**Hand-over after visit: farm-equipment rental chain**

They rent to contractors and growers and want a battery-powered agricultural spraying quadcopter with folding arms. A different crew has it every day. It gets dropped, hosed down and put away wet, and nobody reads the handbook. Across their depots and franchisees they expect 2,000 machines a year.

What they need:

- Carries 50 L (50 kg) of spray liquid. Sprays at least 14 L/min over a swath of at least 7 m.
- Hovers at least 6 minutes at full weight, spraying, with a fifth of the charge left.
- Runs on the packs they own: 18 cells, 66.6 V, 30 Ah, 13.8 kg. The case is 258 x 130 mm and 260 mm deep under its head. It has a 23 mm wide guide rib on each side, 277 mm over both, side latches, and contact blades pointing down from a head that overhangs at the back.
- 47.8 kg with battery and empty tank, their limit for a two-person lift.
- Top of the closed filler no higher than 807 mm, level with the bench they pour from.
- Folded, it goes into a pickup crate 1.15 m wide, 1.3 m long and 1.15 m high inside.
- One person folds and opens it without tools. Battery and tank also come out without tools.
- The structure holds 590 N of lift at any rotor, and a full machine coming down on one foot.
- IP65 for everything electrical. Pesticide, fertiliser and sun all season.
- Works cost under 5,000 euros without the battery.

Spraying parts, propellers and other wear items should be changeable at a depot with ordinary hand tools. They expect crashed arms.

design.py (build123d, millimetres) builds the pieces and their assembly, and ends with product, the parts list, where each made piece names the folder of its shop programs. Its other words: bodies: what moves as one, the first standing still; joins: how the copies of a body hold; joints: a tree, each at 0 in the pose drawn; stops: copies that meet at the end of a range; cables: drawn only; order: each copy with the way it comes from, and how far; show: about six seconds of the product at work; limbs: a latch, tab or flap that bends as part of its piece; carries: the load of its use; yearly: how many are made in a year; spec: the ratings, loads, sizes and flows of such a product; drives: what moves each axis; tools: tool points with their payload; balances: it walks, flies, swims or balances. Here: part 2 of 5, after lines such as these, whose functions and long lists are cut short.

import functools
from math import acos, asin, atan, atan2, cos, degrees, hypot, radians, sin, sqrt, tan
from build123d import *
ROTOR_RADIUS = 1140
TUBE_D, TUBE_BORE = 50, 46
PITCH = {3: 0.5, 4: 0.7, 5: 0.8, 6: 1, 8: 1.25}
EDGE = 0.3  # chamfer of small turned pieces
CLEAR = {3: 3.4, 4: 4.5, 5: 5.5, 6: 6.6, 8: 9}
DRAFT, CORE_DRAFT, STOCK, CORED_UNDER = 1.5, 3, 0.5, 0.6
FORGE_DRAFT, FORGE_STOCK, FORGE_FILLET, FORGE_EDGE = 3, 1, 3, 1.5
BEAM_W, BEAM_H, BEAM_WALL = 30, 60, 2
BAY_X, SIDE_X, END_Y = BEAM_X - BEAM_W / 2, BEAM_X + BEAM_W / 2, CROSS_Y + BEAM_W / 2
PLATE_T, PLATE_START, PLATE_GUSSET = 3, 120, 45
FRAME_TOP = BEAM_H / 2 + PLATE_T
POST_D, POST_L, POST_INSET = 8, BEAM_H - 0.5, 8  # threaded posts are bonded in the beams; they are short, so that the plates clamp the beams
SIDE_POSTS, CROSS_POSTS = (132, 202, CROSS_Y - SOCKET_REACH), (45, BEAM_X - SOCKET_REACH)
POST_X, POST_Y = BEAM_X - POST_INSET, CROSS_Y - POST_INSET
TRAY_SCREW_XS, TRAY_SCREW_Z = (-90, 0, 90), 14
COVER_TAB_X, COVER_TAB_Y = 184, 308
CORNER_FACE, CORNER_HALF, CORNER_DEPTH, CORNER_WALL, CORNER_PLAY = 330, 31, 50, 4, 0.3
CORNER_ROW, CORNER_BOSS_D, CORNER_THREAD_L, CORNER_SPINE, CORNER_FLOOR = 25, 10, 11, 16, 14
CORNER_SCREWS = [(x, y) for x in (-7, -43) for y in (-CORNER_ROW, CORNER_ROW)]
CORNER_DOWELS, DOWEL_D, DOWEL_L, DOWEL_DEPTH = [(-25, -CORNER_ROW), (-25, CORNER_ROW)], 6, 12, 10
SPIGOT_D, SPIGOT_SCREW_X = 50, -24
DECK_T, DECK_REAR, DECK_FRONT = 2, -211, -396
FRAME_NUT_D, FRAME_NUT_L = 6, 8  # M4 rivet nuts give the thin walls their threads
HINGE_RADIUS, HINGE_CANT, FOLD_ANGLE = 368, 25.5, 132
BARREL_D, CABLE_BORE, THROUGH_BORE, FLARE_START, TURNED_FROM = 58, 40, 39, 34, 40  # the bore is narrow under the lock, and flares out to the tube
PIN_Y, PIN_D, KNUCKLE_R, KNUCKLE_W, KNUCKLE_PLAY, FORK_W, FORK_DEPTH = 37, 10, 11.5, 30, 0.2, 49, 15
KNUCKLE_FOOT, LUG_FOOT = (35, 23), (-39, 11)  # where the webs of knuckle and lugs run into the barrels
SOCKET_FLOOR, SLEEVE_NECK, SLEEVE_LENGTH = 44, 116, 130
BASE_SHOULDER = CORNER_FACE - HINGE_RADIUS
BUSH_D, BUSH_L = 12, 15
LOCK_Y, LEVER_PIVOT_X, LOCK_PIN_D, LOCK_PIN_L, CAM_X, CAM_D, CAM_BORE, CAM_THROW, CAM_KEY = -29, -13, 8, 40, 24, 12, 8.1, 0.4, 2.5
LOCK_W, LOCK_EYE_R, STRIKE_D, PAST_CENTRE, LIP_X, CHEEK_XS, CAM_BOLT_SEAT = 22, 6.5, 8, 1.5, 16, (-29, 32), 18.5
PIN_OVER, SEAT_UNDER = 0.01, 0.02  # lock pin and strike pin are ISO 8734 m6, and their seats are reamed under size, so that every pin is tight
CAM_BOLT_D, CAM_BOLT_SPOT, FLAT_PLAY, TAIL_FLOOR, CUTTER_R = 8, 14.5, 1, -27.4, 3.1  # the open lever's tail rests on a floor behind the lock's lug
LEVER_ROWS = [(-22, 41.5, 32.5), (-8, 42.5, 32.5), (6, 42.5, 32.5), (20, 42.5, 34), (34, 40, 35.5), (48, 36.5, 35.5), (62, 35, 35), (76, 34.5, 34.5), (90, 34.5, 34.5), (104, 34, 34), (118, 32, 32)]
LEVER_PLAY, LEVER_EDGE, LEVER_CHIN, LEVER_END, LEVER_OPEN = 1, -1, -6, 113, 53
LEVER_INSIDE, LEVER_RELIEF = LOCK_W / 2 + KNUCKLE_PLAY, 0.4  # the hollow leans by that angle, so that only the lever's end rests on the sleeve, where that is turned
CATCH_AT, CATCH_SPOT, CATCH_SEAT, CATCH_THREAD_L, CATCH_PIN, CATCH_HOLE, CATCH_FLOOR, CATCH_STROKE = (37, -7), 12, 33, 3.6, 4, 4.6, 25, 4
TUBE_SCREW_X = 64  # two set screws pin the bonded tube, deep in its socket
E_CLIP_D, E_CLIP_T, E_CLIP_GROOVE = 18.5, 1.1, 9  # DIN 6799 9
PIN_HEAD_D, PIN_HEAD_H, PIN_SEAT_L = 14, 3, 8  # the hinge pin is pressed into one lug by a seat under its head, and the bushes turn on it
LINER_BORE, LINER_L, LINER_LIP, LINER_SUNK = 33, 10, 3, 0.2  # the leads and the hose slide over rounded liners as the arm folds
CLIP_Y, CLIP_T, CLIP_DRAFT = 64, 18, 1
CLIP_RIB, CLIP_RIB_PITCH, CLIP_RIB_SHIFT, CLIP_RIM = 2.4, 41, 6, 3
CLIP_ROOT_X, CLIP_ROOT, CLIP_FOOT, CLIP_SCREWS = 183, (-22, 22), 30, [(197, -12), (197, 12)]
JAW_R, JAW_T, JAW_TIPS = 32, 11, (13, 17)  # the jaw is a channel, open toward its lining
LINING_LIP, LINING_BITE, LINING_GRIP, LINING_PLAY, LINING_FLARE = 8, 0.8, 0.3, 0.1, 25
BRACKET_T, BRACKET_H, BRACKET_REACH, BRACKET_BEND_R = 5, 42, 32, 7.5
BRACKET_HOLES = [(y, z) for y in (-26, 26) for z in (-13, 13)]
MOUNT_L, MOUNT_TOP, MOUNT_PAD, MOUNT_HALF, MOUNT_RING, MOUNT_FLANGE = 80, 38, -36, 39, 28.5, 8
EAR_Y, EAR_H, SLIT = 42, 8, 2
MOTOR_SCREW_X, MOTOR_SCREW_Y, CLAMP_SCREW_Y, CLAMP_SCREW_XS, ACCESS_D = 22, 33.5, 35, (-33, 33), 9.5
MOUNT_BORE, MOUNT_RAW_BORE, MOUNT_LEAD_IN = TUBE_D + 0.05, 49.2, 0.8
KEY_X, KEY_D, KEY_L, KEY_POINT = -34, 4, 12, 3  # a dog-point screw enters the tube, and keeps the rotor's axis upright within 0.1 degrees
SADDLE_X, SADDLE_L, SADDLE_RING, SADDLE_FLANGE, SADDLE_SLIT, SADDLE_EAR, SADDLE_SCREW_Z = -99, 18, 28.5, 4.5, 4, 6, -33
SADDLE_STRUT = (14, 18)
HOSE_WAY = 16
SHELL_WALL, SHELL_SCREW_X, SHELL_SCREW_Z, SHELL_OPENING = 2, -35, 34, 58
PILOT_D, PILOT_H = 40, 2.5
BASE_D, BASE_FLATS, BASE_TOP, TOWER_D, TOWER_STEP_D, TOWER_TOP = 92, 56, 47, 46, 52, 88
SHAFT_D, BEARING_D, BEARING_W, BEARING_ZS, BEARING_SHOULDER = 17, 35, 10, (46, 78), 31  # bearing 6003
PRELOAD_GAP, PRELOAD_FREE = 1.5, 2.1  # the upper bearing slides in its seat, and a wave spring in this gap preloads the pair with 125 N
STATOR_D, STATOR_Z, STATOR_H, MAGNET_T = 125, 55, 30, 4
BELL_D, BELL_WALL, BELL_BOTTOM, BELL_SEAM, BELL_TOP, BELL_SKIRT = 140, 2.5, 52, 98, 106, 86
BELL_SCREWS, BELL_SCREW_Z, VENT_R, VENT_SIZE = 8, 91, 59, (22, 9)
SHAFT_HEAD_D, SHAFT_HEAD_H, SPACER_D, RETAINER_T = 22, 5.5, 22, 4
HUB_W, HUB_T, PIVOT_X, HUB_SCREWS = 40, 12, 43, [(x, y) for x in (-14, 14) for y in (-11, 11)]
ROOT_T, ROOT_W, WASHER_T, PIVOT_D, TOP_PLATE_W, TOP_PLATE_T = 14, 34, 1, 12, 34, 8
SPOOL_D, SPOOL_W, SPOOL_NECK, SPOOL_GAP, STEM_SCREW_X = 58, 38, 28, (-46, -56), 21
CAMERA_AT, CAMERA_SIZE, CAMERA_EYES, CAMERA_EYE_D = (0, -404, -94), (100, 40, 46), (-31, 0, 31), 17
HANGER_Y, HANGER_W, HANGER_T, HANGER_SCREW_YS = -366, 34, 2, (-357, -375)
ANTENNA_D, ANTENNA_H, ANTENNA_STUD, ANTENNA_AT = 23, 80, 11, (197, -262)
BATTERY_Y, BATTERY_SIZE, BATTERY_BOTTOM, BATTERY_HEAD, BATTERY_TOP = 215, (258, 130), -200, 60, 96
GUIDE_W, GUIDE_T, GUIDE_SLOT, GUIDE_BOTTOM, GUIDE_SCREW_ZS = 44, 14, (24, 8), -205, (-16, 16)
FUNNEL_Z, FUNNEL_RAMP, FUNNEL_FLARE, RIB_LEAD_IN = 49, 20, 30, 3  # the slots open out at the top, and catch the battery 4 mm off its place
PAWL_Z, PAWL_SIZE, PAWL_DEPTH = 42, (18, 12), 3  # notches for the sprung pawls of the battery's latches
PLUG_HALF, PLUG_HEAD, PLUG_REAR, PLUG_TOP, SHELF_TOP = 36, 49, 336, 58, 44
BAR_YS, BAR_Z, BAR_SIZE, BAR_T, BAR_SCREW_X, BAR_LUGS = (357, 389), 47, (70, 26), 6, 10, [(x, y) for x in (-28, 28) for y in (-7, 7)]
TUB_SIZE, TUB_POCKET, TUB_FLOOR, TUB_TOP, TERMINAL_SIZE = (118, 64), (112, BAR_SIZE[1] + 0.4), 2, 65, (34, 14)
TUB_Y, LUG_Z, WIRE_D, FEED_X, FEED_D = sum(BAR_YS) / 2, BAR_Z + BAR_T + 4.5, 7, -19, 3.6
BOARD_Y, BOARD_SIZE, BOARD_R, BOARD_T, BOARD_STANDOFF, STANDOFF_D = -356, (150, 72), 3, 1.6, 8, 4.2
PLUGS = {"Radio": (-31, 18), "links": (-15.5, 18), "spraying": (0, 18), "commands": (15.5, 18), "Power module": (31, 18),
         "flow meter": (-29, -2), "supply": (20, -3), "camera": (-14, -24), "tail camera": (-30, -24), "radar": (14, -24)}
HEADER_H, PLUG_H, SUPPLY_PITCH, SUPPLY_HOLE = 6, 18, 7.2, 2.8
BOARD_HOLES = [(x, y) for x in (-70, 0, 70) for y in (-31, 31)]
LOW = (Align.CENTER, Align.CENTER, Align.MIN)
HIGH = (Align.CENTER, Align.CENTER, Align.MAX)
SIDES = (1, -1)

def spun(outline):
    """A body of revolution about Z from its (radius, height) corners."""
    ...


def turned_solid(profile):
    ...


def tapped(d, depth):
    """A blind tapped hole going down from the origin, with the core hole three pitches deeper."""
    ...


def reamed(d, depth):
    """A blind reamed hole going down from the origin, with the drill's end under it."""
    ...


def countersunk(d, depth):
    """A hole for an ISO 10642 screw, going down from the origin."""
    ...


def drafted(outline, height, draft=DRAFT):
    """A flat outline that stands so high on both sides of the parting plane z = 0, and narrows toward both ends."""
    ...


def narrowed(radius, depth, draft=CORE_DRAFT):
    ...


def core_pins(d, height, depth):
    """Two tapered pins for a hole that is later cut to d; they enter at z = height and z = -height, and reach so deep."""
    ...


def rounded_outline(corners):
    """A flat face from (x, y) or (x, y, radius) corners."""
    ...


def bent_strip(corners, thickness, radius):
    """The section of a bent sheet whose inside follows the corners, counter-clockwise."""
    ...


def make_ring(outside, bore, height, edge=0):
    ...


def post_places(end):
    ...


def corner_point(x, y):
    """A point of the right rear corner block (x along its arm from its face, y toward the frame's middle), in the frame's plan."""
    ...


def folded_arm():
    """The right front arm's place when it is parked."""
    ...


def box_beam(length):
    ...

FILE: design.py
def make_cross_beam():
    """It lies along y, and its +x wall faces the tray."""
    with BuildPart() as beam:
        add(box_beam(2 * BAY_X))
        with Locations([(-POST_INSET, side * x) for side in SIDES for x in CROSS_POSTS]):
            Cylinder(POST_D / 2, BEAM_H, mode=Mode.SUBTRACT)
        with BuildSketch(Plane.YZ.offset(BEAM_W / 2)):
            with Locations([(x, TRAY_SCREW_Z) for x in TRAY_SCREW_XS]):
                Circle(FRAME_NUT_D / 2)
        extrude(amount=-BEAM_WALL, mode=Mode.SUBTRACT)
    return beam.part


CORNER_HEEL = [SIDE_X * sqrt(2) - CORNER_FACE - y for y in (-CORNER_HALF, CORNER_HALF)]  # where the block's two sides meet the side beam


def on_both_corners(points):
    return [(side * corner_point(*at)[0], corner_point(*at)[1]) for side in SIDES for at in points]


def make_frame_plate():
    """One U of plate ties two corner blocks, both side beams and a cross beam."""
    half = [(BAY_X, END_Y - BEAM_W, PLATE_GUSSET), (BAY_X, PLATE_START, 3), (corner_point(CORNER_HEEL[1], CORNER_HALF)[0] - 5.5, PLATE_START, 3), (*corner_point(0, CORNER_HALF), 3),
            (*corner_point(0, -CORNER_HALF), 3), (ANTENNA_AT[0] + 8, 8 - ANTENNA_AT[1], 6), (COVER_TAB_X + 9, 278, 12), (COVER_TAB_X + 9, END_Y, 10)]
    with BuildPart() as plate:
        with BuildSketch():
            add(rounded_outline(half + [(-x, y, r) for x, y, r in half[::-1]]))
            with Locations([*post_places(1), *on_both_corners(CORNER_SCREWS), *((side * ANTENNA_AT[0], -ANTENNA_AT[1]) for side in SIDES)]):
                Circle(CLEAR[5] / 2, mode=Mode.SUBTRACT)
            with Locations(on_both_corners(CORNER_DOWELS)):
                Circle(DOWEL_D / 2, mode=Mode.SUBTRACT)
            with Locations(on_both_corners([(SPIGOT_SCREW_X, 0)])):
                Circle(CLEAR[6] / 2, mode=Mode.SUBTRACT)
            with Locations([(side * COVER_TAB_X, COVER_TAB_Y) for side in SIDES]):
                Circle(FRAME_NUT_D / 2, mode=Mode.SUBTRACT)
        extrude(amount=PLATE_T)
    return plate.part


SOCKET_CORE = [(SPIGOT_D / 2 - 0.3, 0), (narrowed(SPIGOT_D / 2 - 0.3, CORNER_DEPTH, 1), -CORNER_DEPTH)]


def corner_outline():
    """A block round the socket, and a wall that closes the cable pocket."""
    long, inner = CORNER_HEEL[1] + CORNER_PLAY, CORNER_HALF - CORNER_WALL - 0.5
    return rounded_outline([(0, -CORNER_HALF, 3), (0, CORNER_HALF, 3), (long + 2, CORNER_HALF), (long + 2, CORNER_HALF - 2), (long + CORNER_HALF - inner, inner), (-CORNER_DEPTH, inner, 2), (-CORNER_DEPTH, -CORNER_HALF, 1.5)])


def corner_pockets():
    """From below, up to the socket's ring: between the spine, the walls and the bosses."""
    with BuildPart() as pockets:
        with BuildSketch(Plane.XY.offset(-BEAM_H / 2 - STOCK)):
            with Locations((-CORNER_DEPTH / 2, 0)):
                Rectangle(CORNER_DEPTH - 2 * CORNER_WALL, 2 * (CORNER_HALF - CORNER_WALL))
                Rectangle(CORNER_DEPTH, CORNER_SPINE, mode=Mode.SUBTRACT)
            with Locations([(x, y * (1 + CORNER_BOSS_D / 2 / CORNER_ROW)) for x, y in CORNER_SCREWS + CORNER_DOWELS]):
                SlotCenterToCenter(CORNER_BOSS_D, CORNER_BOSS_D, rotation=90, mode=Mode.SUBTRACT)
        extrude(amount=BEAM_H / 2 + STOCK - CORNER_FLOOR, taper=CORE_DRAFT)
        Cylinder(SPIGOT_D / 2 + CORNER_WALL, 3 * CORNER_DEPTH, rotation=(0, 90, 0), mode=Mode.SUBTRACT)
    return pockets.part


@functools.cache
def corner_casting():
    top = BEAM_H / 2 + STOCK
    with BuildPart() as block:
        add(drafted(corner_outline(), top, 1))
        with BuildSketch(Plane.YZ.offset(-CORNER_WALL)):  # a flat land for the hinge's shoulder, formed by the slide
            Circle(BEAM_H / 2 - 0.5)
        extrude(amount=CORNER_WALL, taper=CORE_DRAFT)
        add([corner_pockets(), mirror(corner_pockets(), Plane.XY, mode=Mode.PRIVATE)], mode=Mode.SUBTRACT)
        add(Plane.YZ.location * turned_solid(SOCKET_CORE), mode=Mode.SUBTRACT)
        with Locations(CORNER_SCREWS):
            add(core_pins(5 - PITCH[5], top, top - CORNER_FLOOR), mode=Mode.SUBTRACT)
        with Locations(CORNER_DOWELS):
            add(core_pins(DOWEL_D, top, top - CORNER_FLOOR + 1), mode=Mode.SUBTRACT)
    return block.part


def make_corner_block():
    """A die-cast socket for the hinge's spigot; its face is at x = 0."""
    with BuildPart() as block:
        add(corner_casting())
        Box(400, 400, BEAM_H, mode=Mode.INTERSECT)
        add(Plane.YZ.location * turned_solid([(SPIGOT_D / 2 + 1, 0), (SPIGOT_D / 2, -1), (SPIGOT_D / 2, -CORNER_DEPTH - 1)]), mode=Mode.SUBTRACT)
        with Locations((SPIGOT_SCREW_X, 0)):
            Cylinder(CLEAR[6] / 2, BEAM_H, mode=Mode.SUBTRACT)
        for side in SIDES:
            with Locations([Location((x, y, side * BEAM_H / 2), (90 - 90 * side, 0, 0)) for x, y in CORNER_SCREWS]):
                add(tapped(5, CORNER_THREAD_L), mode=Mode.SUBTRACT)
            with Locations([Location((x, y, side * BEAM_H / 2), (90 - 90 * side, 0, 0)) for x, y in CORNER_DOWELS]):
                add(reamed(DOWEL_D, DOWEL_DEPTH), mode=Mode.SUBTRACT)
    return block.part


def make_deck():
    half = [(POST_X + 10, DECK_REAR, 6), (POST_X + 10, -END_Y + 10, 8), (84, -END_Y + 10, 8), (84, DECK_FRONT, 8)]
    with BuildPart() as deck:
        with BuildSketch():
            add(rounded_outline(half + [(-x, y, r) for x, y, r in half[::-1]]))
            with Locations([at for at in post_places(-1) if at[1] < DECK_REAR]):
                Circle(CLEAR[5] / 2, mode=Mode.SUBTRACT)
            with Locations([(x, BOARD_Y + y) for x, y in BOARD_HOLES]):
                Circle(STANDOFF_D / 2, mode=Mode.SUBTRACT)
        extrude(amount=DECK_T)
    return deck.part


FUNNEL = Plane((GUIDE_SLOT[1] - GUIDE_T, 0, FUNNEL_Z), x_dir=(sin(radians(FUNNEL_RAMP)), 0, cos(radians(FUNNEL_RAMP))), z_dir=(-cos(radians(FUNNEL_RAMP)), 0, sin(radians(FUNNEL_RAMP))))
FUNNEL_FLANK = [(along, GUIDE_SLOT[0] / 2 + along * tan(radians(FUNNEL_FLARE))) for along in (0, 16)]


def make_battery_guide():
    """Its back is at x = 0, and its slot takes the battery's rib."""
    with BuildPart() as guide:
        with Locations((0, 0, GUIDE_BOTTOM)):
            Box(GUIDE_T, GUIDE_W, BATTERY_HEAD - GUIDE_BOTTOM, align=(Align.MAX, Align.CENTER, Align.MIN))
        with Locations((-GUIDE_T, 0, GUIDE_BOTTOM)):
            Box(GUIDE_SLOT[1], GUIDE_SLOT[0], BATTERY_HEAD - GUIDE_BOTTOM, align=(Align.MIN, Align.CENTER, Align.MIN), mode=Mode.SUBTRACT)
        with Locations([Location((GUIDE_SLOT[1] - GUIDE_T, 0, z), (0, -90, 0)) for z in GUIDE_SCREW_ZS]):
            add(countersunk(4, GUIDE_T), mode=Mode.SUBTRACT)
        with BuildSketch(Plane.YZ.offset(GUIDE_SLOT[1] - GUIDE_T)):
            with Locations((0, PAWL_Z)):
                RectangleRounded(*PAWL_SIZE, 3.5)
        extrude(amount=PAWL_DEPTH, mode=Mode.SUBTRACT)
        with BuildSketch(FUNNEL):
            add(rounded_outline(FUNNEL_FLANK + [(along, -across) for along, across in FUNNEL_FLANK[::-1]]))
        extrude(amount=GUIDE_T, mode=Mode.SUBTRACT)
    return guide.part


def make_bus_bar():
    with BuildPart() as bar:
        with BuildSketch():
            RectangleRounded(*BAR_SIZE, 4)
            with Locations([(side * BAR_SCREW_X, 0) for side in SIDES]):
                Circle(CLEAR[6] / 2, mode=Mode.SUBTRACT)
            with Locations(BAR_LUGS):
                Circle(2.5, mode=Mode.SUBTRACT)
        extrude(amount=BAR_T)
    return bar.part


TUB_WIRES = [bar - TUB_Y + y for bar in BAR_YS for x, y in BAR_LUGS if x > 0]


def make_bar_tub():
    """Two pockets with a barrier between them; the socket's terminals come through the floor, and the wires through the ends."""
    pockets = [(0, y - TUB_Y) for y in BAR_YS]
    with BuildPart() as tub:
        with BuildSketch(Plane.XY.offset(SHELF_TOP)):
            RectangleRounded(*TUB_SIZE, 5)
            with Locations(pockets):
                SlotOverall(*(size + 0.4 for size in TERMINAL_SIZE), mode=Mode.SUBTRACT)
        extrude(amount=TUB_TOP - SHELF_TOP)
        with BuildSketch(Plane.XY.offset(SHELF_TOP + TUB_FLOOR)):
            with Locations(pockets):
                RectangleRounded(*TUB_POCKET, 4.5)
        extrude(amount=TUB_TOP, mode=Mode.SUBTRACT)
        with Locations([(0, y, LUG_Z) for y in TUB_WIRES]):
            Cylinder(WIRE_D / 2 + 0.1, TUB_SIZE[0], rotation=(0, 90, 0), mode=Mode.SUBTRACT)
    return tub.part


def lug_places():
    return [Location((x, y, BAR_Z + BAR_T), (0, 0, 0 if x > 0 else 180)) for x, y in BAR_LUGS]


def make_potting():
    """It covers one bus bar with its lugs and screws; what runs under the bar is not drawn."""
    floor, bar_top = SHELF_TOP + TUB_FLOOR, BAR_Z + BAR_T
    with BuildPart() as potting:
        with BuildSketch(Plane.XY.offset(floor)):
            RectangleRounded(*TUB_POCKET, 4.5)
        extrude(amount=TUB_TOP - 1 - floor)
        with Locations((0, 0, bar_top)):
            Box(BAR_SIZE[0], TUB_SIZE[1], bar_top - floor, align=HIGH, mode=Mode.SUBTRACT)
        with Locations(lug_places()):
            add(make_lug(), mode=Mode.SUBTRACT)
            Cylinder(4.5, 5, align=LOW, mode=Mode.SUBTRACT)
            with Locations(Location((20, 0, 4.5), (0, 90, 0))):
                Cylinder(WIRE_D / 2, 20, align=LOW, mode=Mode.SUBTRACT)
        with Locations([(side * BAR_SCREW_X, 0, bar_top) for side in SIDES]):
            Cylinder(5.4, 3.5, align=LOW, mode=Mode.SUBTRACT)
        with Locations((FEED_X, 0, bar_top)):
            Cylinder(FEED_D / 2, TUB_TOP, align=LOW, mode=Mode.SUBTRACT)
    return potting.part


def make_hub_board():
    with BuildPart() as board:
        with BuildSketch():
            RectangleRounded(*BOARD_SIZE, BOARD_R)
            with Locations(BOARD_HOLES):
                Circle(1.6, mode=Mode.SUBTRACT)
            with Locations(PLUGS["supply"]):
                with GridLocations(SUPPLY_PITCH, 0, 2, 1):
                    Circle(SUPPLY_HOLE / 2, mode=Mode.SUBTRACT)
        extrude(amount=BOARD_T)
    return board.part


HANGER_DROP = -FRAME_TOP - CAMERA_AT[2]


def hanger_side():
    with BuildSketch() as side:
        add(rounded_outline([(16, 0), (-16, 0), (-16, -10), (-7, -18), (-7, -HANGER_DROP - 7, 6), (7, -HANGER_DROP - 7, 6), (7, -18), (16, -10)]))
        with Locations((0, -HANGER_DROP)):
            Circle(CLEAR[4] / 2, mode=Mode.SUBTRACT)
    return side.face()


def make_camera_hanger():
    """An inverted U; the top of its web is at z = 0."""
    drop, inner = HANGER_DROP, HANGER_W / 2 - HANGER_T
    with BuildPart() as hanger:
        with BuildSketch(Plane.XZ):
            add(bent_strip([(inner, -drop - 8), (inner, -HANGER_T), (-inner, -HANGER_T), (-inner, -drop - 8)], HANGER_T, HANGER_T))
        extrude(amount=16, both=True)
        with BuildSketch(Plane.YZ):
            add(hanger_side())
        extrude(amount=HANGER_W, both=True, mode=Mode.INTERSECT)
        with Locations([(0, y - HANGER_Y) for y in HANGER_SCREW_YS]):
            Cylinder(CLEAR[4] / 2, 10, mode=Mode.SUBTRACT)
    return hanger.part


# ---------------------------------------------------------------- Folding joint
ALONG_ARM = Plane.YZ.location  # turns a body of revolution about z to lie along x
SPIGOT_END, BARREL_R = BASE_SHOULDER - CORNER_DEPTH + 1, BARREL_D / 2
CHEEK_Y, WEB_Y, FORK_FLOOR = LOCK_Y + LOCK_EYE_R, LOCK_Y - LOCK_EYE_R - 0.5, PIN_Y - KNUCKLE_R - FORGE_STOCK
FACE_EDGE, LINER_SEAT_L, END_STOCK = FORK_FLOOR + 0.8, LINER_L + 1, FORGE_STOCK + BARREL_R * tan(radians(FORGE_DRAFT))
# Turned profiles
SPIGOT = [(SPIGOT_D / 2 - 1.02, SPIGOT_END), (SPIGOT_D / 2 - 0.02, SPIGOT_END + 1), (SPIGOT_D / 2 - 0.02, BASE_SHOULDER), (BARREL_R + 1, BASE_SHOULDER)]
SPIGOT_MOUTH = [(THROUGH_BORE / 2 + 1, SPIGOT_END), (THROUGH_BORE / 2, SPIGOT_END + 1)]
SLEEVE_OUTSIDE = [(BARREL_R - 2, SLEEVE_LENGTH), (BARREL_R - 1, SLEEVE_LENGTH - 1), (BARREL_R - 1, SLEEVE_NECK + 3), (BARREL_R, SLEEVE_NECK), (BARREL_R, TURNED_FROM)]
SLEEVE_BORE = [(TUBE_D / 2 + 0.85, SLEEVE_LENGTH), (TUBE_D / 2 + 0.05, SLEEVE_LENGTH - 0.8), (TUBE_D / 2 + 0.05, SOCKET_FLOOR), (TUBE_BORE / 2, SOCKET_FLOOR), (THROUGH_BORE / 2, FLARE_START)]


def strike_place():
    """The strike pin touches the cam, and lies short of the line from the lever's pin to the cam by the angle past centre."""
    arm, past = Vector(CAM_X - LEVER_PIVOT_X, -CAM_THROW), radians(PAST_CENTRE)
    reach = arm.length * cos(past) - sqrt(((CAM_D + STRIKE_D) / 2) ** 2 - (arm.length * sin(past)) ** 2)
    return tuple(Vector(LEVER_PIVOT_X, LOCK_Y) + arm.normalized().rotate(Axis.Z, -PAST_CENTRE) * reach)[:2]


STRIKE_AT = strike_place()


def webbed_eye(centre, radius, foot, root):
    """An eye, and a web that leaves it on a tangent and runs to the foot; the root closes the web inside the barrel."""
    spoke = Vector(foot) - Vector(centre)
    turn = degrees(acos(radius / spoke.length))
    touch = max((Vector(centre) + spoke.normalized().rotate(Axis.Z, side * turn) * radius for side in SIDES), key=lambda point: abs(point.Y))
    with BuildSketch() as sketch:
        with Locations(centre):
            Circle(radius)
        add(rounded_outline([centre, (touch.X, touch.Y), foot, *root]))
    return sketch.face()


def eye(centre, radius):
    with BuildSketch() as sketch:
        with Locations(centre):
            Circle(radius)
    return sketch.face()


def forged_lug(outline, height):
    """It stands so high on the parting plane, with stock on its top, draft and a rounded edge."""
    with BuildPart() as lug:
        extrude(outline, amount=height + FORGE_STOCK, dir=(0, 0, 1), taper=FORGE_DRAFT)
        fillet(lug.edges().group_by(Axis.Z)[-1], FORGE_EDGE)
    return lug.part


def forged_ends(start, end):
    """The room between two drafted ends, which leave the stock over start and end at the top of the barrel."""
    start, end = start - END_STOCK, end + END_STOCK
    return drafted(rounded_outline([(start, -BARREL_D), (end, -BARREL_D), (end, BARREL_D), (start, BARREL_D)]), BARREL_D, FORGE_DRAFT)


def forged_barrel(profile, span, eye_r, foot, height, rib_xs):
    """The upper half of a solid barrel, with the pin's eye on one side and the lock's rib on the other; web and rib are blended into it, and run out through the joint's face."""
    beyond, crest, root = -BARREL_R if foot[0] > 0 else BARREL_R, LOCK_Y - LOCK_EYE_R - 1.6 * FORGE_STOCK, -THROUGH_BORE / 2
    web = webbed_eye((0, PIN_Y), eye_r, foot, [(foot[0], 0), (beyond, 0), (beyond, PIN_Y)])
    rib = rounded_outline([(rib_xs[0], root), (rib_xs[0], crest, LOCK_EYE_R), (rib_xs[1], crest, LOCK_EYE_R), (rib_xs[1], root)])
    with BuildPart() as barrel:
        add(ALONG_ARM * turned_solid(profile))
        split(bisect_by=Plane.XY)
        for lug in (forged_lug(web, height), forged_lug(rib, LOCK_W / 2)):
            add(lug)
            fillet(barrel.edges(Select.NEW).filter_by_position(Axis.Z, 0.1, BARREL_R), FORGE_FILLET)
        add(forged_ends(*span), mode=Mode.INTERSECT)
        add(forged_lug(eye((0, PIN_Y), eye_r), height))
    return barrel.part


def cheek_flat():
    """The barrel is flattened on both sides of the lock, where the lever's cheeks lie."""
    start, end, y = CHEEK_XS[0], CHEEK_XS[1] + 3, CHEEK_Y + FLAT_PLAY
    return rounded_outline([(start, y, 4.2), (start, WEB_Y - 5, 4.2), (end, WEB_Y - 5, 4.2), (end, y, 4.2)])


def cheek_flats():
    with BuildPart() as flats:
        with BuildSketch(Plane.XY.offset(LOCK_W / 2)):
            add(cheek_flat())
        extrude(amount=BARREL_R)
        mirror(about=Plane.XY)
    return flats.part


def fork_outline():
    """(x, z): the room between the base's lugs."""
    start, end, half = BASE_SHOULDER + 5, FORK_DEPTH + 5, KNUCKLE_W / 2 + KNUCKLE_PLAY
    return rounded_outline([(x, z, 6.5) for x, z in ((start, -half), (end, -half), (end, half), (start, half))])


@functools.cache
def base_forging():
    spigot = SPIGOT_D / 2 + FORGE_STOCK
    with BuildPart() as base:
        add(ALONG_ARM * turned_solid([(spigot, BASE_SHOULDER), (spigot, SPIGOT_END - 5)]))
        add(forged_ends(SPIGOT_END, 0), mode=Mode.INTERSECT)
        split(bisect_by=Plane.XY)
        add(forged_barrel([(BARREL_R, BARREL_D), (BARREL_R, SPIGOT_END)], (BASE_SHOULDER, 0), KNUCKLE_R + 0.3, LUG_FOOT, FORK_W / 2, (LEVER_PIVOT_X - LOCK_EYE_R - 2, BARREL_R)))
        fillet(base.edges(Select.NEW).filter_by(GeomType.ELLIPSE).filter_by_position(Axis.X, SPIGOT_END, BASE_SHOULDER), 2)
        mirror(about=Plane.XY)
    return base.part


def face_cut():
    """(y, z): the joint's face is milled up to the pin's eyes."""
    return rounded_outline([(-BARREL_D, -BARREL_D), (FACE_EDGE, -BARREL_D), (FACE_EDGE, BARREL_D), (-BARREL_D, BARREL_D)])


def lug_cut():
    """It leaves the lock's lug, which runs on as a rib to the joint's face, and behind it the floor for the lever's tail."""
    start, crest, low = CHEEK_XS[0], LOCK_Y - LOCK_EYE_R, WEB_Y - 7
    with BuildSketch() as cut:
        add(rounded_outline([(LEVER_PIVOT_X, TAIL_FLOOR), (start, TAIL_FLOOR, CUTTER_R), (start, low, CUTTER_R), (6, low, CUTTER_R), (6, crest, CUTTER_R), (LEVER_PIVOT_X, crest)]))
        add(eye((LEVER_PIVOT_X, LOCK_Y), LOCK_EYE_R), mode=Mode.SUBTRACT)
        fillet(cut.vertices().sort_by_distance((LEVER_PIVOT_X - LOCK_EYE_R, TAIL_FLOOR, 0))[0], CUTTER_R)
    return cut.face()


def pin_seat():
    """Both lugs are faced outside, for the pin's head and for its clip."""
    return rounded_outline([(x, y, 4.5) for x, y in ((LUG_FOOT[0], FORK_FLOOR), (FORK_DEPTH + 3, FORK_FLOOR), (FORK_DEPTH + 3, PIN_Y + FORK_DEPTH), (LUG_FOOT[0], PIN_Y + FORK_DEPTH))])

def make_hinge_base():
    with BuildPart() as base:
        add(base_forging())
        add(ALONG_ARM * spun([*SPIGOT, (BARREL_R + 1, SPIGOT_END - 5), (0, SPIGOT_END - 5), (0, SPIGOT_END)]), mode=Mode.SUBTRACT)
        with BuildSketch(Plane.YZ):
            add(face_cut())
        extrude(amount=5, mode=Mode.SUBTRACT)
        add(ALONG_ARM * turned_solid([*SPIGOT_MOUTH, (THROUGH_BORE / 2, -LINER_SEAT_L), (CABLE_BORE / 2, -LINER_SEAT_L), (CABLE_BORE / 2, 0)]), mode=Mode.SUBTRACT)
        with BuildSketch(Plane.XZ.offset(-FORK_FLOOR)):
            add(fork_outline())
        extrude(amount=-BARREL_R, mode=Mode.SUBTRACT)
        add(cheek_flats(), mode=Mode.SUBTRACT)
        extrude(lug_cut(), amount=BARREL_R, both=True, mode=Mode.SUBTRACT)
        with BuildSketch(Plane.XY.offset(FORK_W / 2), Plane.XY.offset(-FORK_W / 2 - 5)):
            add(pin_seat())
        extrude(amount=5, mode=Mode.SUBTRACT)
        for at, d in (((0, PIN_Y), PIN_D), ((LEVER_PIVOT_X, LOCK_Y), LOCK_PIN_D - SEAT_UNDER)):
            with Locations(at):
                Cylinder(d / 2, BARREL_D, mode=Mode.SUBTRACT)
        with Locations([Location((BASE_SHOULDER + SPIGOT_SCREW_X, 0, 0), (side * HINGE_CANT, 0, 0)) for side in SIDES]):  # one pair for each hand
            Cylinder(3, BARREL_D, mode=Mode.SUBTRACT)
    return base.part


def cam_seat():
    """It lies behind the lip, lays the strike pin bare, and runs on over the lip's crest."""
    floor, far, crest, low = LOCK_Y - CAM_THROW + CAM_D / 2 + 0.4, CAM_X + CAM_D / 2 + 1, LOCK_Y - LOCK_EYE_R, WEB_Y - 7
    return rounded_outline([(LIP_X, floor, 6), (LIP_X, crest), (-6, crest, CUTTER_R), (-6, low, CUTTER_R), (far, low, CUTTER_R), (far, floor, 6)])


@functools.cache
def sleeve_forging():
    profile = [(BARREL_R, -BARREL_D), (BARREL_R, TURNED_FROM), (BARREL_R + FORGE_STOCK, TURNED_FROM + 1.5), (BARREL_R + FORGE_STOCK, SLEEVE_LENGTH + 5)]
    with BuildPart() as sleeve:
        add(forged_barrel(profile, (0, SLEEVE_LENGTH), KNUCKLE_R, KNUCKLE_FOOT, KNUCKLE_W / 2, (-BARREL_R, LIP_X + 4)))
        mirror(about=Plane.XY)
    return sleeve.part


def knuckle_cut():
    """Both sides of the knuckle are faced, as far as the base's lugs reach."""
    return rounded_outline([(-FORK_DEPTH - 3, FORK_FLOOR - 0.5, 4.5), (KNUCKLE_FOOT[0] + 5, FORK_FLOOR - 0.5, 4.5), (KNUCKLE_FOOT[0] + 5, PIN_Y + FORK_DEPTH, 4.5), (-FORK_DEPTH - 3, PIN_Y + FORK_DEPTH, 4.5)])


def make_hinge_sleeve():
    with BuildPart() as sleeve:
        add(sleeve_forging())
        add(ALONG_ARM * spun([*SLEEVE_OUTSIDE, (BARREL_R + 2, TURNED_FROM), (BARREL_R + 2, SLEEVE_LENGTH + 5), (0, SLEEVE_LENGTH + 5), (0, SLEEVE_LENGTH)]), mode=Mode.SUBTRACT)
        with BuildSketch(Plane.YZ):
            add(face_cut())
        extrude(amount=-5, mode=Mode.SUBTRACT)
        add(ALONG_ARM * turned_solid([*SLEEVE_BORE, (THROUGH_BORE / 2, LINER_SEAT_L), (CABLE_BORE / 2, LINER_SEAT_L), (CABLE_BORE / 2, 0)]), mode=Mode.SUBTRACT)
        with BuildSketch(Plane.XY.offset(KNUCKLE_W / 2), Plane.XY.offset(-KNUCKLE_W / 2 - 5)):
            add(knuckle_cut())
        extrude(amount=5, mode=Mode.SUBTRACT)
        add(cheek_flats(), mode=Mode.SUBTRACT)
        extrude(cam_seat(), amount=BARREL_R, both=True, mode=Mode.SUBTRACT)
        for at, d in (((0, PIN_Y), BUSH_D), (STRIKE_AT, STRIKE_D - SEAT_UNDER), ((TUBE_SCREW_X, 0), 4)):
            with Locations(at):
                Cylinder(d / 2, BARREL_D, mode=Mode.SUBTRACT)
        with Locations([(*CATCH_AT, side * BARREL_R) for side in SIDES]):
            Cylinder(CATCH_HOLE / 2, 2 * (BARREL_R - CATCH_FLOOR), mode=Mode.SUBTRACT)
    return sleeve.part


@functools.cache
def lever_body():
    with BuildPart() as body:
        for x, depth, half in LEVER_ROWS:
            with BuildSketch(Plane.YZ.offset(x)):
                with Locations((LEVER_PLAY, 0)):
                    Ellipse(depth, half)
        loft()
    return body.part


def lever_outline():
    """(x, y): the tail is rounded about the pivot, and meets the base's barrel when the lever is open."""
    tail, low = LEVER_PIVOT_X - LOCK_EYE_R, WEB_Y - 10
    return rounded_outline([(tail - 1.3, low), (LEVER_END + 2.5, low), (LEVER_END, LEVER_EDGE, 4), (LEVER_CHIN, LEVER_EDGE, 8), (LEVER_PIVOT_X + 1.5, CHEEK_Y), (tail, CHEEK_Y, LOCK_EYE_R)])


def lock_slot():
    """(x, z): the room between the cheeks."""
    start, end = CHEEK_XS[0], CHEEK_XS[1] + 4.5
    return rounded_outline([(x, side * LEVER_INSIDE, 4.5) for x, side in ((start, -1), (end, -1), (end, 1), (start, 1))])


@functools.cache
def lever_forging():
    with BuildPart() as hollow:
        with Locations(Location((LEVER_END, LEVER_PLAY, 0), LEVER_RELIEF)):
            Cylinder(BARREL_R + LEVER_PLAY, 3 * LEVER_END, rotation=(0, 90, 0))
        with BuildSketch():  # the cheeks
            add(rounded_outline([(-LEVER_END, CHEEK_Y), (-LEVER_END, WEB_Y), (CHEEK_XS[1] + 0.5, WEB_Y), (CHEEK_XS[1] - 1, CHEEK_Y, 2)]))
        extrude(amount=BARREL_R, both=True, mode=Mode.SUBTRACT)
        fillet(hollow.edges(Select.NEW).filter_by(lambda edge: edge.center().X > -BARREL_D / 2), FORGE_FILLET)
    with BuildPart() as lever:
        add(lever_body())
        extrude(lever_outline(), amount=BARREL_D, both=True, mode=Mode.INTERSECT)
        add(hollow.part, mode=Mode.SUBTRACT)
    return lever.part


def make_lock_lever():
    with BuildPart() as lever:
        add(lever_forging())
        with BuildSketch(Plane.XZ.offset(-WEB_Y)):
            add(lock_slot())
        extrude(amount=WEB_Y, mode=Mode.SUBTRACT)
        with BuildSketch(Plane.XY.offset(CATCH_SEAT), Plane.XY.offset(-CATCH_SEAT - 4)):  # a seat for the catch on either side
            with Locations((CATCH_AT[0], 0)):
                SlotCenterToCenter(-2 * CATCH_AT[1], CATCH_SPOT, rotation=90)
        extrude(amount=4, mode=Mode.SUBTRACT)
        for at, d in (((LEVER_PIVOT_X, LOCK_Y), LOCK_PIN_D + 0.1), ((CAM_X, LOCK_Y), CAM_BOLT_D), (CATCH_AT, 8)):
            with Locations(at):
                Cylinder(d / 2, 3 * CATCH_SEAT, mode=Mode.SUBTRACT)
        with Locations((CAM_X, LOCK_Y, 0)):
            Cylinder(CAM_BORE / 2, BARREL_R, align=LOW, mode=Mode.SUBTRACT)
        with Locations((CAM_X, LOCK_Y, CAM_BOLT_SEAT)):
            Cylinder(CAM_BOLT_SPOT / 2, BARREL_R, align=LOW, mode=Mode.SUBTRACT)
    return lever.part


HINGE_PIN_GRIP, PIN_R, PIN_SEAT_R = FORK_W + 0.3, PIN_D / 2 - 0.015, PIN_D / 2 + 0.01
HINGE_PIN = [(PIN_HEAD_D / 2 - 0.8, PIN_HEAD_H), (PIN_HEAD_D / 2, PIN_HEAD_H - 0.8), (PIN_HEAD_D / 2, 0), (PIN_SEAT_R, 0), (PIN_SEAT_R, -PIN_SEAT_L), (PIN_R, -PIN_SEAT_L),
             (PIN_R, -HINGE_PIN_GRIP), (E_CLIP_GROOVE / 2, -HINGE_PIN_GRIP), (E_CLIP_GROOVE / 2, -HINGE_PIN_GRIP - E_CLIP_T - 0.05), (PIN_R, -HINGE_PIN_GRIP - E_CLIP_T - 0.05),
             (PIN_R, -HINGE_PIN_GRIP - 3.2), (PIN_R - 0.5, -HINGE_PIN_GRIP - 3.7)]


def make_hinge_pin():
    return turned_solid(HINGE_PIN)


def make_cable_liner():
    """Both mouths are rounded."""
    with BuildPart() as liner:
        add(make_ring(CABLE_BORE + 0.08, LINER_BORE, LINER_L))
        fillet(liner.edges().filter_by(GeomType.CIRCLE).group_by(SortBy.RADIUS)[0], LINER_LIP)
    return liner.part


CAM = [(CAM_D / 2 - EDGE, LEVER_INSIDE), (CAM_D / 2, LEVER_INSIDE - EDGE), (CAM_D / 2, EDGE - LEVER_INSIDE), (CAM_D / 2 - EDGE, -LEVER_INSIDE)]


def make_lock_cam():
    """An eccentric sleeve, with a hole for a pin spanner; its bore lies toward +y."""
    with BuildPart() as cam:
        add(turned_solid(CAM))
        with Locations((0, CAM_THROW)):
            Cylinder(CAM_BORE / 2, 2 * LEVER_INSIDE, mode=Mode.SUBTRACT)
        Cylinder(CAM_KEY / 2, CAM_D, rotation=(-90, 0, 0), align=LOW, mode=Mode.SUBTRACT)
    return cam.part


def make_catch_body():
    """A spring index plunger, M8 x 0.75; its hexagon bears on z = 0."""
    with BuildPart() as body:
        with BuildSketch():
            RegularPolygon(5, 6, major_radius=False)
        extrude(amount=5)
        Cylinder(4, CATCH_THREAD_L, align=HIGH)
        Cylinder(CATCH_PIN / 2 + 0.03, 20, mode=Mode.SUBTRACT)
        with Locations((0, 0, 1 - CATCH_THREAD_L)):
            Cylinder(3, 3 + CATCH_STROKE, align=LOW, mode=Mode.SUBTRACT)
    return body.part


def make_catch_pin():
    r, tip, collar = CATCH_PIN / 2, CATCH_FLOOR + 0.3 - CATCH_SEAT, 1 - CATCH_THREAD_L
    return turned_solid([(5, 11), (6.5, 9.5), (6.5, 8), (4.5, 7), (4.5, 5), (r, 5), (r, collar + 3), (2.9, collar + 3), (2.9, collar), (r, collar), (r, tip + 0.5), (r - 0.5, tip)])


TUBE_START = HINGE_RADIUS + SOCKET_FLOOR - ROTOR_RADIUS
WIRE_SLOT_X, WIRE_SLOT = -121, (24, 24)  # the leads rise to the controller here


def make_arm_tube():
    """Carbon tube, supplied cut, and drilled at both ends in one jig; its origin lies on the rotor's axis."""
    with BuildPart() as tube:
        with BuildSketch(Plane.YZ.offset(TUBE_START)):
            Circle(TUBE_D / 2)
            Circle(TUBE_BORE / 2, mode=Mode.SUBTRACT)
        extrude(amount=MOUNT_L / 2 - TUBE_START)
        with Locations([Location((HINGE_RADIUS + TUBE_SCREW_X - ROTOR_RADIUS, 0, 0), (side * HINGE_CANT, 0, 0)) for side in SIDES]):
            Cylinder(2.05, 2 * TUBE_D, mode=Mode.SUBTRACT)
        with BuildSketch():
            with Locations((WIRE_SLOT_X, 0)):
                RectangleRounded(*WIRE_SLOT, 5)
        extrude(amount=TUBE_D, mode=Mode.SUBTRACT)
        Cylinder(9, TUBE_D, align=HIGH, mode=Mode.SUBTRACT)
        with Locations((KEY_X, 0)):
            Cylinder(KEY_D / 2 + 0.025, TUBE_D, align=HIGH, mode=Mode.SUBTRACT)
    return tube.part


# ---------------------------------------------------------------- Parking clips
def parked_tube():
    """Where the right front arm's tube crosses the plane of its clip (x, z), and the slope at which it comes in."""
    folded = folded_arm()
    root, along, moving = folded.position, folded.x_axis.direction, folded.y_axis.direction
    at = root + along * ((CLIP_Y - root.Y) / along.Y)
    moving -= along * (moving.Y / along.Y)
    return at.X, at.Z, degrees(atan(moving.Z / moving.X))


JAW_X, JAW_Z, TUBE_SLOPE = parked_tube()
TUBE_SLANT = degrees(acos(folded_arm().x_axis.direction.Y))


def from_jaw(x, z):
    """A point of the bracket's plane, seen from the middle of the jaw."""
    return x - JAW_X, z - JAW_Z


def jaw_room():
    """Its upper side follows the tube's way in."""
    upper = Vector(0, JAW_R).rotate(Axis.Z, TUBE_SLOPE)
    with BuildSketch() as room:
        Circle(JAW_R)
        add(rounded_outline([(0, 0), (0, -JAW_R), (2 * JAW_R, -JAW_R), tuple(Vector(2 * JAW_R, JAW_R).rotate(Axis.Z, TUBE_SLOPE))[:2], (upper.X, upper.Y)]))
    return room.face()


def jaw_groove(play=0):
    """It opens out toward the mouth."""
    r, half, flare = JAW_R + JAW_T - CLIP_RIM - play, CLIP_T / 2 - CLIP_RIM - play, JAW_R * tan(radians(CLIP_DRAFT))
    with BuildPart() as groove:
        with BuildSketch():
            add(rounded_outline([(3 * JAW_R, r + 2 * flare), (-r, r - 2 * flare, r - 2), (-r, 2 * flare - r, r - 2), (3 * JAW_R, -r - 2 * flare)]))
        extrude(amount=CLIP_T, both=True)
        with BuildSketch(Plane.XZ):
            add(rounded_outline([(3 * JAW_R, half + 3 * flare), (-2 * JAW_R, half - 2 * flare), (-2 * JAW_R, 2 * flare - half), (3 * JAW_R, -half - 3 * flare)]))
        extrude(amount=2 * JAW_R, both=True, mode=Mode.INTERSECT)
    return groove.part


@functools.cache
def clip_outline():
    """A broad arm that rises from the bracket, and ends in one thick C."""
    outer, (low, high), (upper, lower), (x, y) = JAW_R + JAW_T, CLIP_ROOT, JAW_TIPS, from_jaw(CLIP_ROOT_X, CLIP_ROOT[1])
    shoulder = -outer * tan((atan(y / x) + asin(outer / hypot(x, y))) / 2)
    with BuildSketch() as outline:
        add(rounded_outline([(*from_jaw(CLIP_ROOT_X, low), 4), (*from_jaw(CLIP_ROOT_X + CLIP_FOOT, low), 8), (shoulder, -outer, 12), (lower, -outer, 3), (lower, 0), (upper, 0), (upper, outer, 3),
                             (shoulder, outer, outer), (*from_jaw(CLIP_ROOT_X, high), 6)]))
        add(jaw_room(), mode=Mode.SUBTRACT)
    return outline.face()


def clip_pockets():
    """The cells between a diamond lattice of ribs; the jaw is left smooth."""
    root = Vector(from_jaw(CLIP_ROOT_X + CLIP_FOOT / 2, 0))
    slope = degrees(atan(root.Y / root.X))
    with BuildSketch() as cells:
        add(offset(clip_outline(), -CLIP_RIM, mode=Mode.PRIVATE))
        with Locations((JAW_R, 0)):
            SlotCenterToCenter(2 * JAW_R, 2 * (JAW_R + JAW_T), mode=Mode.SUBTRACT)
        with Locations([from_jaw(*at) for at in CLIP_SCREWS]):
            Circle(CLEAR[4] / 2 + CLIP_RIB, mode=Mode.SUBTRACT)
            Rectangle(CLIP_RIB, 2 * CLIP_FOOT, mode=Mode.SUBTRACT)
        with Locations(root):
            Rectangle(3 * CLIP_FOOT, CLIP_RIB, mode=Mode.SUBTRACT)
        with Locations([root + (CLIP_RIB_SHIFT, 0) - root.normalized() * CLIP_RIB_PITCH * k for k in (1, 2, 3)]):
            for side in SIDES:
                Rectangle(150, CLIP_RIB, rotation=slope + side * 40, mode=Mode.SUBTRACT)
    return [face for face in cells.faces() if face.area > 6]


def make_parking_clip():
    """Drawn lying flat, with the middle of its jaw at the origin and its mouth toward +x. Ribs stand on both sides of a web."""
    with BuildPart() as clip:
        extrude(clip_outline(), amount=CLIP_T / 2, dir=(0, 0, 1), taper=CLIP_DRAFT)
        for cell in clip_pockets():
            extrude(Pos(0, 0, CLIP_T / 2) * cell, amount=(CLIP_T - CLIP_RIM) / 2, dir=(0, 0, -1), taper=CLIP_DRAFT, mode=Mode.SUBTRACT)
        with Locations([from_jaw(*at) for at in CLIP_SCREWS]):
            Cone(CLEAR[4] / 2 - 0.1, CLEAR[4] / 2 + 0.1, CLIP_T / 2, align=LOW, mode=Mode.SUBTRACT)
        mirror(about=Plane.XY)
        add(jaw_groove(), mode=Mode.SUBTRACT)
    return clip.part


def make_clip_lining():
    """A tongue holds it in the jaw. Its inside is waisted, so that it takes the tube at a slant of either hand; two lips stand before the tube's middle."""
    r, rise, (upper, lower) = TUBE_D / 2 + LINING_PLAY, tan(radians(TUBE_SLANT)), JAW_TIPS
    tall = r / cos(radians(TUBE_SLANT))
    lip = hypot(tall * cos(radians(TUBE_SLOPE)), r * sin(radians(TUBE_SLOPE))) - LINING_PLAY - LINING_BITE
    flank = [(0, lip), (LINING_LIP + 2, lip, 6), (LINING_LIP + 2 + 2.5 / tan(radians(LINING_FLARE)), lip + 2.5, 6), (2 * JAW_R, lip + 2.5)]
    with BuildSketch() as seat:
        Ellipse(r, tall - LINING_PLAY - LINING_GRIP)
        add(rounded_outline(flank + [(x, -y, *radius) for x, y, *radius in flank[::-1]]), rotation=TUBE_SLOPE)
    with BuildPart() as lining:
        extrude(jaw_room(), amount=CLIP_T / 2, dir=(0, 0, 1))
        add(jaw_groove(LINING_PLAY))
        with BuildSketch():
            add(rounded_outline([(-2 * JAW_R, -2 * JAW_R), (lower - 0.5, -2 * JAW_R), (lower - 0.5, 0), (upper - 3, 0), (upper - 3, 2 * JAW_R), (-2 * JAW_R, 2 * JAW_R)]))
        extrude(amount=CLIP_T / 2, mode=Mode.INTERSECT)
        for side in SIDES:
            way = Vector(0, side * rise, 1)
            extrude(seat.face(), amount=CLIP_T * way.length, dir=way.normalized(), mode=Mode.SUBTRACT)
        mirror(about=Plane.XY)
    return lining.part


def make_clip_bracket():
    """A channel; its back is at x = 0."""
    inner = CLIP_Y - CLIP_T / 2 - BRACKET_T
    with BuildPart() as bracket:
        with BuildSketch():
            add(bent_strip([(BRACKET_REACH, inner), (BRACKET_T, inner), (BRACKET_T, -inner), (BRACKET_REACH, -inner)], BRACKET_T, BRACKET_BEND_R))
        extrude(amount=BRACKET_H / 2, both=True)
        with Locations([(0, y, z) for y, z in BRACKET_HOLES]):
            Cylinder(CLEAR[4] / 2, 10, rotation=(0, 90, 0), mode=Mode.SUBTRACT)
        with Locations([(x - SIDE_X, 0, z) for x, z in CLIP_SCREWS]):
            Cylinder(2, 3 * CLIP_Y, rotation=(90, 0, 0), mode=Mode.SUBTRACT)
    return bracket.part


# ---------------------------------------------------------------- Motor pod
def mount_section(bore=MOUNT_BORE):
    """The extrusion of the motor mount (y, z): a ring with a flange above, a pad below and two clamping ears."""
    under = MOUNT_TOP - MOUNT_FLANGE
    with BuildSketch() as section:
        Circle(MOUNT_RING)
        add(rounded_outline([(-MOUNT_HALF, MOUNT_TOP, 1), (-MOUNT_HALF, under, 1), (-18, under, 3), (-18, 20), (18, 20), (18, under, 3), (MOUNT_HALF, under, 1), (MOUNT_HALF, MOUNT_TOP, 1)]))
        add(rounded_outline([(-13, -22), (-13, MOUNT_PAD, 1), (13, MOUNT_PAD, 1), (13, -22)]))
        add(rounded_outline([(20, -EAR_H), (EAR_Y, -EAR_H, 1), (EAR_Y, EAR_H + 1, 1), (20, EAR_H + 1)]))
        Circle(bore / 2, mode=Mode.SUBTRACT)
    return section.face()


MOTOR_SCREWS = [(a * MOTOR_SCREW_X, b * MOTOR_SCREW_Y) for a in SIDES for b in SIDES]


def make_motor_mount():
    with BuildPart() as mount:
        with BuildSketch(Plane.YZ):
            add(mount_section())
        extrude(amount=MOUNT_L / 2, both=True)
        add(ALONG_ARM * spun([(0, -MOUNT_L / 2), (MOUNT_BORE / 2 + MOUNT_LEAD_IN, -MOUNT_L / 2), (MOUNT_BORE / 2 - 1, MOUNT_LEAD_IN + 1 - MOUNT_L / 2)]), mode=Mode.SUBTRACT)
        Box(MOUNT_L, EAR_Y, SLIT, align=(Align.CENTER, Align.MIN, Align.CENTER), mode=Mode.SUBTRACT)
        with Locations([(x, y, MOUNT_TOP) for x, y in MOTOR_SCREWS]):
            Cylinder(CLEAR[5] / 2, MOUNT_FLANGE, align=HIGH, mode=Mode.SUBTRACT)
        with Locations([(side * MOTOR_SCREW_X, MOTOR_SCREW_Y, 0) for side in SIDES]):  # the key reaches the flange's screws through the ears
            Cylinder(ACCESS_D / 2, 2 * EAR_H + 4, mode=Mode.SUBTRACT)
        with Locations([(x, CLAMP_SCREW_Y, 0) for x in CLAMP_SCREW_XS]):
            Cylinder(CLEAR[5] / 2, EAR_H, align=HIGH, mode=Mode.SUBTRACT)
            Cylinder(2.5, EAR_H + 1, align=LOW, mode=Mode.SUBTRACT)
        with Locations((KEY_X, 0)):
            Cylinder(3, -MOUNT_PAD, align=HIGH, mode=Mode.SUBTRACT)
        with Locations((0, 0, MOUNT_TOP)):
            Cylinder(PILOT_D / 2, PILOT_H + 1.5, align=HIGH, mode=Mode.SUBTRACT)
        Cylinder(HOSE_WAY / 2, -MOUNT_PAD, align=HIGH, mode=Mode.SUBTRACT)
        with Locations([(side * STEM_SCREW_X, 0) for side in SIDES]):
            Cylinder(2, -MOUNT_PAD, align=HIGH, mode=Mode.SUBTRACT)
        with Locations([Location((SHELL_SCREW_X, side * MOUNT_HALF, SHELL_SCREW_Z), (-90 * side, 0, 0)) for side in SIDES]):
            add(tapped(4, 10), mode=Mode.SUBTRACT)
    return mount.part


def saddle_outline():
    """(y, z): a ring, a shelf for the controller on two struts above it, and two clamping ears below."""
    under, ear, (inner, outer) = MOUNT_TOP - SADDLE_FLANGE, SADDLE_SLIT / 2 + SADDLE_EAR, SADDLE_STRUT
    flank = [(ear, SADDLE_SCREW_Z - 4.5, 1), (ear, 0), (outer, 0), (outer, under, 2), (MOUNT_HALF, under, 1), (MOUNT_HALF, MOUNT_TOP + STOCK, 1)]
    with BuildSketch() as outline:
        add(rounded_outline(flank + [(-y, *rest) for y, *rest in flank[::-1]]))
        add(rounded_outline([(inner, 0), (inner, under, 2), (-inner, under, 2), (-inner, 0)]), mode=Mode.SUBTRACT)
        Circle(SADDLE_RING)
        fillet([corner for corner in outline.vertices() if abs(hypot(corner.X, corner.Y) - SADDLE_RING) < 0.01 and abs(corner.X) < outer + 0.1], 1.5)
        Circle(MOUNT_BORE / 2 - STOCK, mode=Mode.SUBTRACT)
        Rectangle(SADDLE_SLIT, 2 * MOUNT_TOP, align=(Align.CENTER, Align.MAX), mode=Mode.SUBTRACT)
    return outline.face()


@functools.cache
def saddle_casting():
    outline = saddle_outline()
    with BuildPart() as saddle:
        add(ALONG_ARM * drafted(Face(outline.outer_wire()), SADDLE_L / 2))
        with BuildSketch(Plane.YZ):
            add(Face(outline.inner_wires()[0]))
        extrude(amount=SADDLE_L / 2, both=True, taper=-CORE_DRAFT, mode=Mode.SUBTRACT)
    return saddle.part


def make_saddle():
    with BuildPart() as saddle:
        add(saddle_casting())
        Box(2 * SADDLE_L, 3 * MOUNT_HALF, 2 * MOUNT_TOP, mode=Mode.INTERSECT)
        Cylinder(MOUNT_BORE / 2, SADDLE_L, rotation=(0, 90, 0), mode=Mode.SUBTRACT)
        add(ALONG_ARM * spun([(0, -SADDLE_L / 2), (MOUNT_BORE / 2 + MOUNT_LEAD_IN, -SADDLE_L / 2), (MOUNT_BORE / 2 - 1, MOUNT_LEAD_IN + 1 - SADDLE_L / 2)]), mode=Mode.SUBTRACT)
        with Locations([(0, side * MOTOR_SCREW_Y, MOUNT_TOP) for side in SIDES]):
            Cylinder(CLEAR[5] / 2, SADDLE_FLANGE, align=HIGH, mode=Mode.SUBTRACT)
        with Locations(Location((0, 0, SADDLE_SCREW_Z), (-90, 0, 0))):
            Cylinder(CLEAR[4] / 2, 10, align=LOW, mode=Mode.SUBTRACT)
            Cylinder(2, 10, align=HIGH, mode=Mode.SUBTRACT)
    return saddle.part


BASE_OUTSIDE = [(TOWER_D / 2 - 0.52, TOWER_TOP), (TOWER_D / 2 - 0.02, TOWER_TOP - 0.5), (TOWER_D / 2 - 0.02, STATOR_Z), (TOWER_STEP_D / 2, STATOR_Z), (TOWER_STEP_D / 2, BASE_TOP),
                (BASE_D / 2 - 0.5, BASE_TOP), (BASE_D / 2, BASE_TOP - 0.5), (BASE_D / 2, MOUNT_TOP), (PILOT_D / 2 - 0.05, MOUNT_TOP), (PILOT_D / 2 - 0.05, MOUNT_TOP - PILOT_H + 0.4), (PILOT_D / 2 - 0.45, MOUNT_TOP - PILOT_H)]
SEAT_R, SLIDING_R, SPRING_SEAT = BEARING_D / 2 - 0.01, BEARING_D / 2 + 0.01, BEARING_ZS[1] - PRELOAD_GAP  # N7 below, G6 above
BASE_INSIDE = [(BEARING_D / 2 + 0.5, MOUNT_TOP - PILOT_H), (BEARING_D / 2 + 0.5, BEARING_ZS[0] - 1), (SEAT_R, BEARING_ZS[0]), (SEAT_R, BEARING_ZS[0] + BEARING_W), (BEARING_SHOULDER / 2, BEARING_ZS[0] + BEARING_W),
               (BEARING_SHOULDER / 2, SPRING_SEAT), (SLIDING_R, SPRING_SEAT), (SLIDING_R, TOWER_TOP - 0.5), (BEARING_D / 2 + 0.5, TOWER_TOP)]


def make_motor_base():
    with BuildPart() as base:
        add(spun(BASE_OUTSIDE + BASE_INSIDE))
        Box(BASE_FLATS, 2 * BASE_D, 2 * TOWER_TOP, align=LOW, mode=Mode.INTERSECT)  # cooling air rises past the flats
        with Locations(MOTOR_SCREWS):
            Cylinder(2.5, BASE_TOP, align=LOW, mode=Mode.SUBTRACT)
    return base.part


def make_stator():
    """36 wound teeth on an aluminium spider."""
    with BuildPart() as stator:
        with BuildSketch():
            Circle(STATOR_D / 2)
            Circle(TOWER_D / 2, mode=Mode.SUBTRACT)
            with PolarLocations(33, 6):
                Circle(6.5, mode=Mode.SUBTRACT)
            with PolarLocations(STATOR_D / 2, 36):
                Rectangle(6, 2.5, mode=Mode.SUBTRACT)
        extrude(amount=STATOR_H)
        add(spun([(43, -2), (46, -5), (55, -5), (58, -2), (58, STATOR_H + 2), (55, STATOR_H + 5), (46, STATOR_H + 5), (43, STATOR_H + 2)]))
    return stator.part


def make_magnets():
    """42 arc magnets in a carrier ring."""
    outside = BELL_D - 2 * BELL_WALL - 0.1
    with BuildPart() as ring:
        add(make_ring(outside, outside - 2 * MAGNET_T, STATOR_H))
        with PolarLocations(outside / 2 - MAGNET_T, 42):
            Box(4, 1.5, STATOR_H, align=LOW, mode=Mode.SUBTRACT)
    return ring.part


def bell_screw_places():
    return [Rot(0, 0, (k + 0.5) * 360 / BELL_SCREWS) * Location((BELL_D / 2 - 0.1, 0, BELL_SCREW_Z), (0, 90, 0)) for k in range(BELL_SCREWS)]


def make_bell_ring():
    with BuildPart() as ring:
        with Locations((0, 0, BELL_BOTTOM)):
            add(make_ring(BELL_D, BELL_D - 2 * BELL_WALL, BELL_SEAM - BELL_BOTTOM))
        with Locations(bell_screw_places()):
            add(countersunk(3, 5), mode=Mode.SUBTRACT)
    return ring.part


SKIRT_R = BELL_D / 2 - BELL_WALL - 0.06
CAP_TOP = [(SHAFT_D / 2 + 0.5, BELL_TOP), (BELL_D / 2 - 6, BELL_TOP), (BELL_D / 2, BELL_SEAM + 2), (BELL_D / 2, BELL_SEAM)]
CAP_SKIRT = [(SKIRT_R, BELL_SEAM), (SKIRT_R, BELL_SKIRT + 0.5), (SKIRT_R - 0.5, BELL_SKIRT)]
CAP_POCKET_R, CAP_FLOOR, CAP_BOSS_R, CAP_BOSS_Z = 61, BELL_TOP - 3, 24, 95
CAP_HOLLOW_R = 64
CAP_UNDER = [(CAP_POCKET_R, BELL_SKIRT), (CAP_POCKET_R, CAP_FLOOR), (CAP_BOSS_R, CAP_FLOOR), (CAP_BOSS_R, CAP_BOSS_Z), (SPACER_D / 2, CAP_BOSS_Z), (SPACER_D / 2, TOWER_TOP), (SHAFT_D / 2, TOWER_TOP), (SHAFT_D / 2, BELL_TOP - 0.5)]


def bell_vents():
    with BuildSketch() as vents:
        with PolarLocations(VENT_R, BELL_SCREWS):
            SlotOverall(*VENT_SIZE, rotation=90)
    return vents.sketch


def bell_hollow():
    """The skirt is thin between the bosses of its screws."""
    with BuildSketch() as hollow:
        Circle(CAP_HOLLOW_R)
        with PolarLocations(CAP_POCKET_R + 6.2, BELL_SCREWS, 180 / BELL_SCREWS):
            Circle(6, mode=Mode.SUBTRACT)
        fillet([corner for corner in hollow.vertices() if abs(corner.Y) > 0.01 and hypot(corner.X, corner.Y) > CAP_HOLLOW_R - 0.01], 8.5)
    return hollow.sketch


def make_bell_cap():
    with BuildPart() as cap:
        add(spun(CAP_TOP + CAP_SKIRT + CAP_UNDER))
        with BuildSketch(Plane.XY.offset(BELL_SKIRT)):
            add(bell_hollow())
            Circle(CAP_BOSS_R, mode=Mode.SUBTRACT)
        extrude(amount=CAP_FLOOR - BELL_SKIRT, mode=Mode.SUBTRACT)
        with BuildSketch(Plane.XY.offset(CAP_FLOOR)):  # the bell draws its cooling air out through these
            add(bell_vents())
        extrude(amount=10, mode=Mode.SUBTRACT)
        with Locations(HUB_SCREWS):
            Cylinder(2.5, BELL_TOP, align=LOW, mode=Mode.SUBTRACT)
        with Locations(bell_screw_places()):
            Cylinder(1.5, 12, align=HIGH, mode=Mode.SUBTRACT)
    return cap.part


SHAFT_END, JOURNAL_R = BEARING_ZS[0] + 0.5, SHAFT_D / 2 + 0.005  # k6
SHAFT = [(SHAFT_HEAD_D / 2 - 0.52, BELL_TOP + SHAFT_HEAD_H), (SHAFT_HEAD_D / 2 - 0.02, BELL_TOP + SHAFT_HEAD_H - 0.5), (SHAFT_HEAD_D / 2 - 0.02, BELL_TOP), (SHAFT_D / 2 + 0.015, BELL_TOP),
         (SHAFT_D / 2 + 0.015, TOWER_TOP + 1), (JOURNAL_R, TOWER_TOP + 0.5), (JOURNAL_R, SHAFT_END + 0.8), (SHAFT_D / 2 - 0.8, SHAFT_END)]
SHAFT_THREAD_L = 16


def make_motor_shaft():
    with BuildPart() as shaft:
        add(turned_solid(SHAFT))
        with Locations(Location((0, 0, SHAFT_END), (180, 0, 0))):
            add(tapped(8, SHAFT_THREAD_L), mode=Mode.SUBTRACT)
    return shaft.part


SPACER_L = BEARING_ZS[1] - BEARING_ZS[0] - BEARING_W


def make_bearing_spacer():
    return make_ring(SPACER_D, SHAFT_D + 0.2, SPACER_L, EDGE)


def make_retainer():
    return make_ring(SPACER_D, CLEAR[8], RETAINER_T, EDGE)


def make_prop_hub():
    with BuildPart() as hub:
        with BuildSketch():
            SlotCenterToCenter(2 * PIVOT_X, HUB_W)
            with Locations(HUB_SCREWS):
                Circle(CLEAR[5] / 2, mode=Mode.SUBTRACT)
            with Locations((-PIVOT_X, 0), (PIVOT_X, 0)):
                Circle(4, mode=Mode.SUBTRACT)
        extrude(amount=HUB_T)
        Cylinder(SHAFT_HEAD_D / 2, SHAFT_HEAD_H + 0.5, align=LOW, mode=Mode.SUBTRACT)
    return hub.part


def make_top_plate():
    with BuildPart() as plate:
        with BuildSketch():
            SlotCenterToCenter(2 * PIVOT_X, TOP_PLATE_W)
            SlotOverall(44, 14, mode=Mode.SUBTRACT)
        extrude(amount=TOP_PLATE_T)
        with Locations([(side * PIVOT_X, 0, TOP_PLATE_T) for side in SIDES]):
            add(countersunk(8, TOP_PLATE_T), mode=Mode.SUBTRACT)
    return plate.part
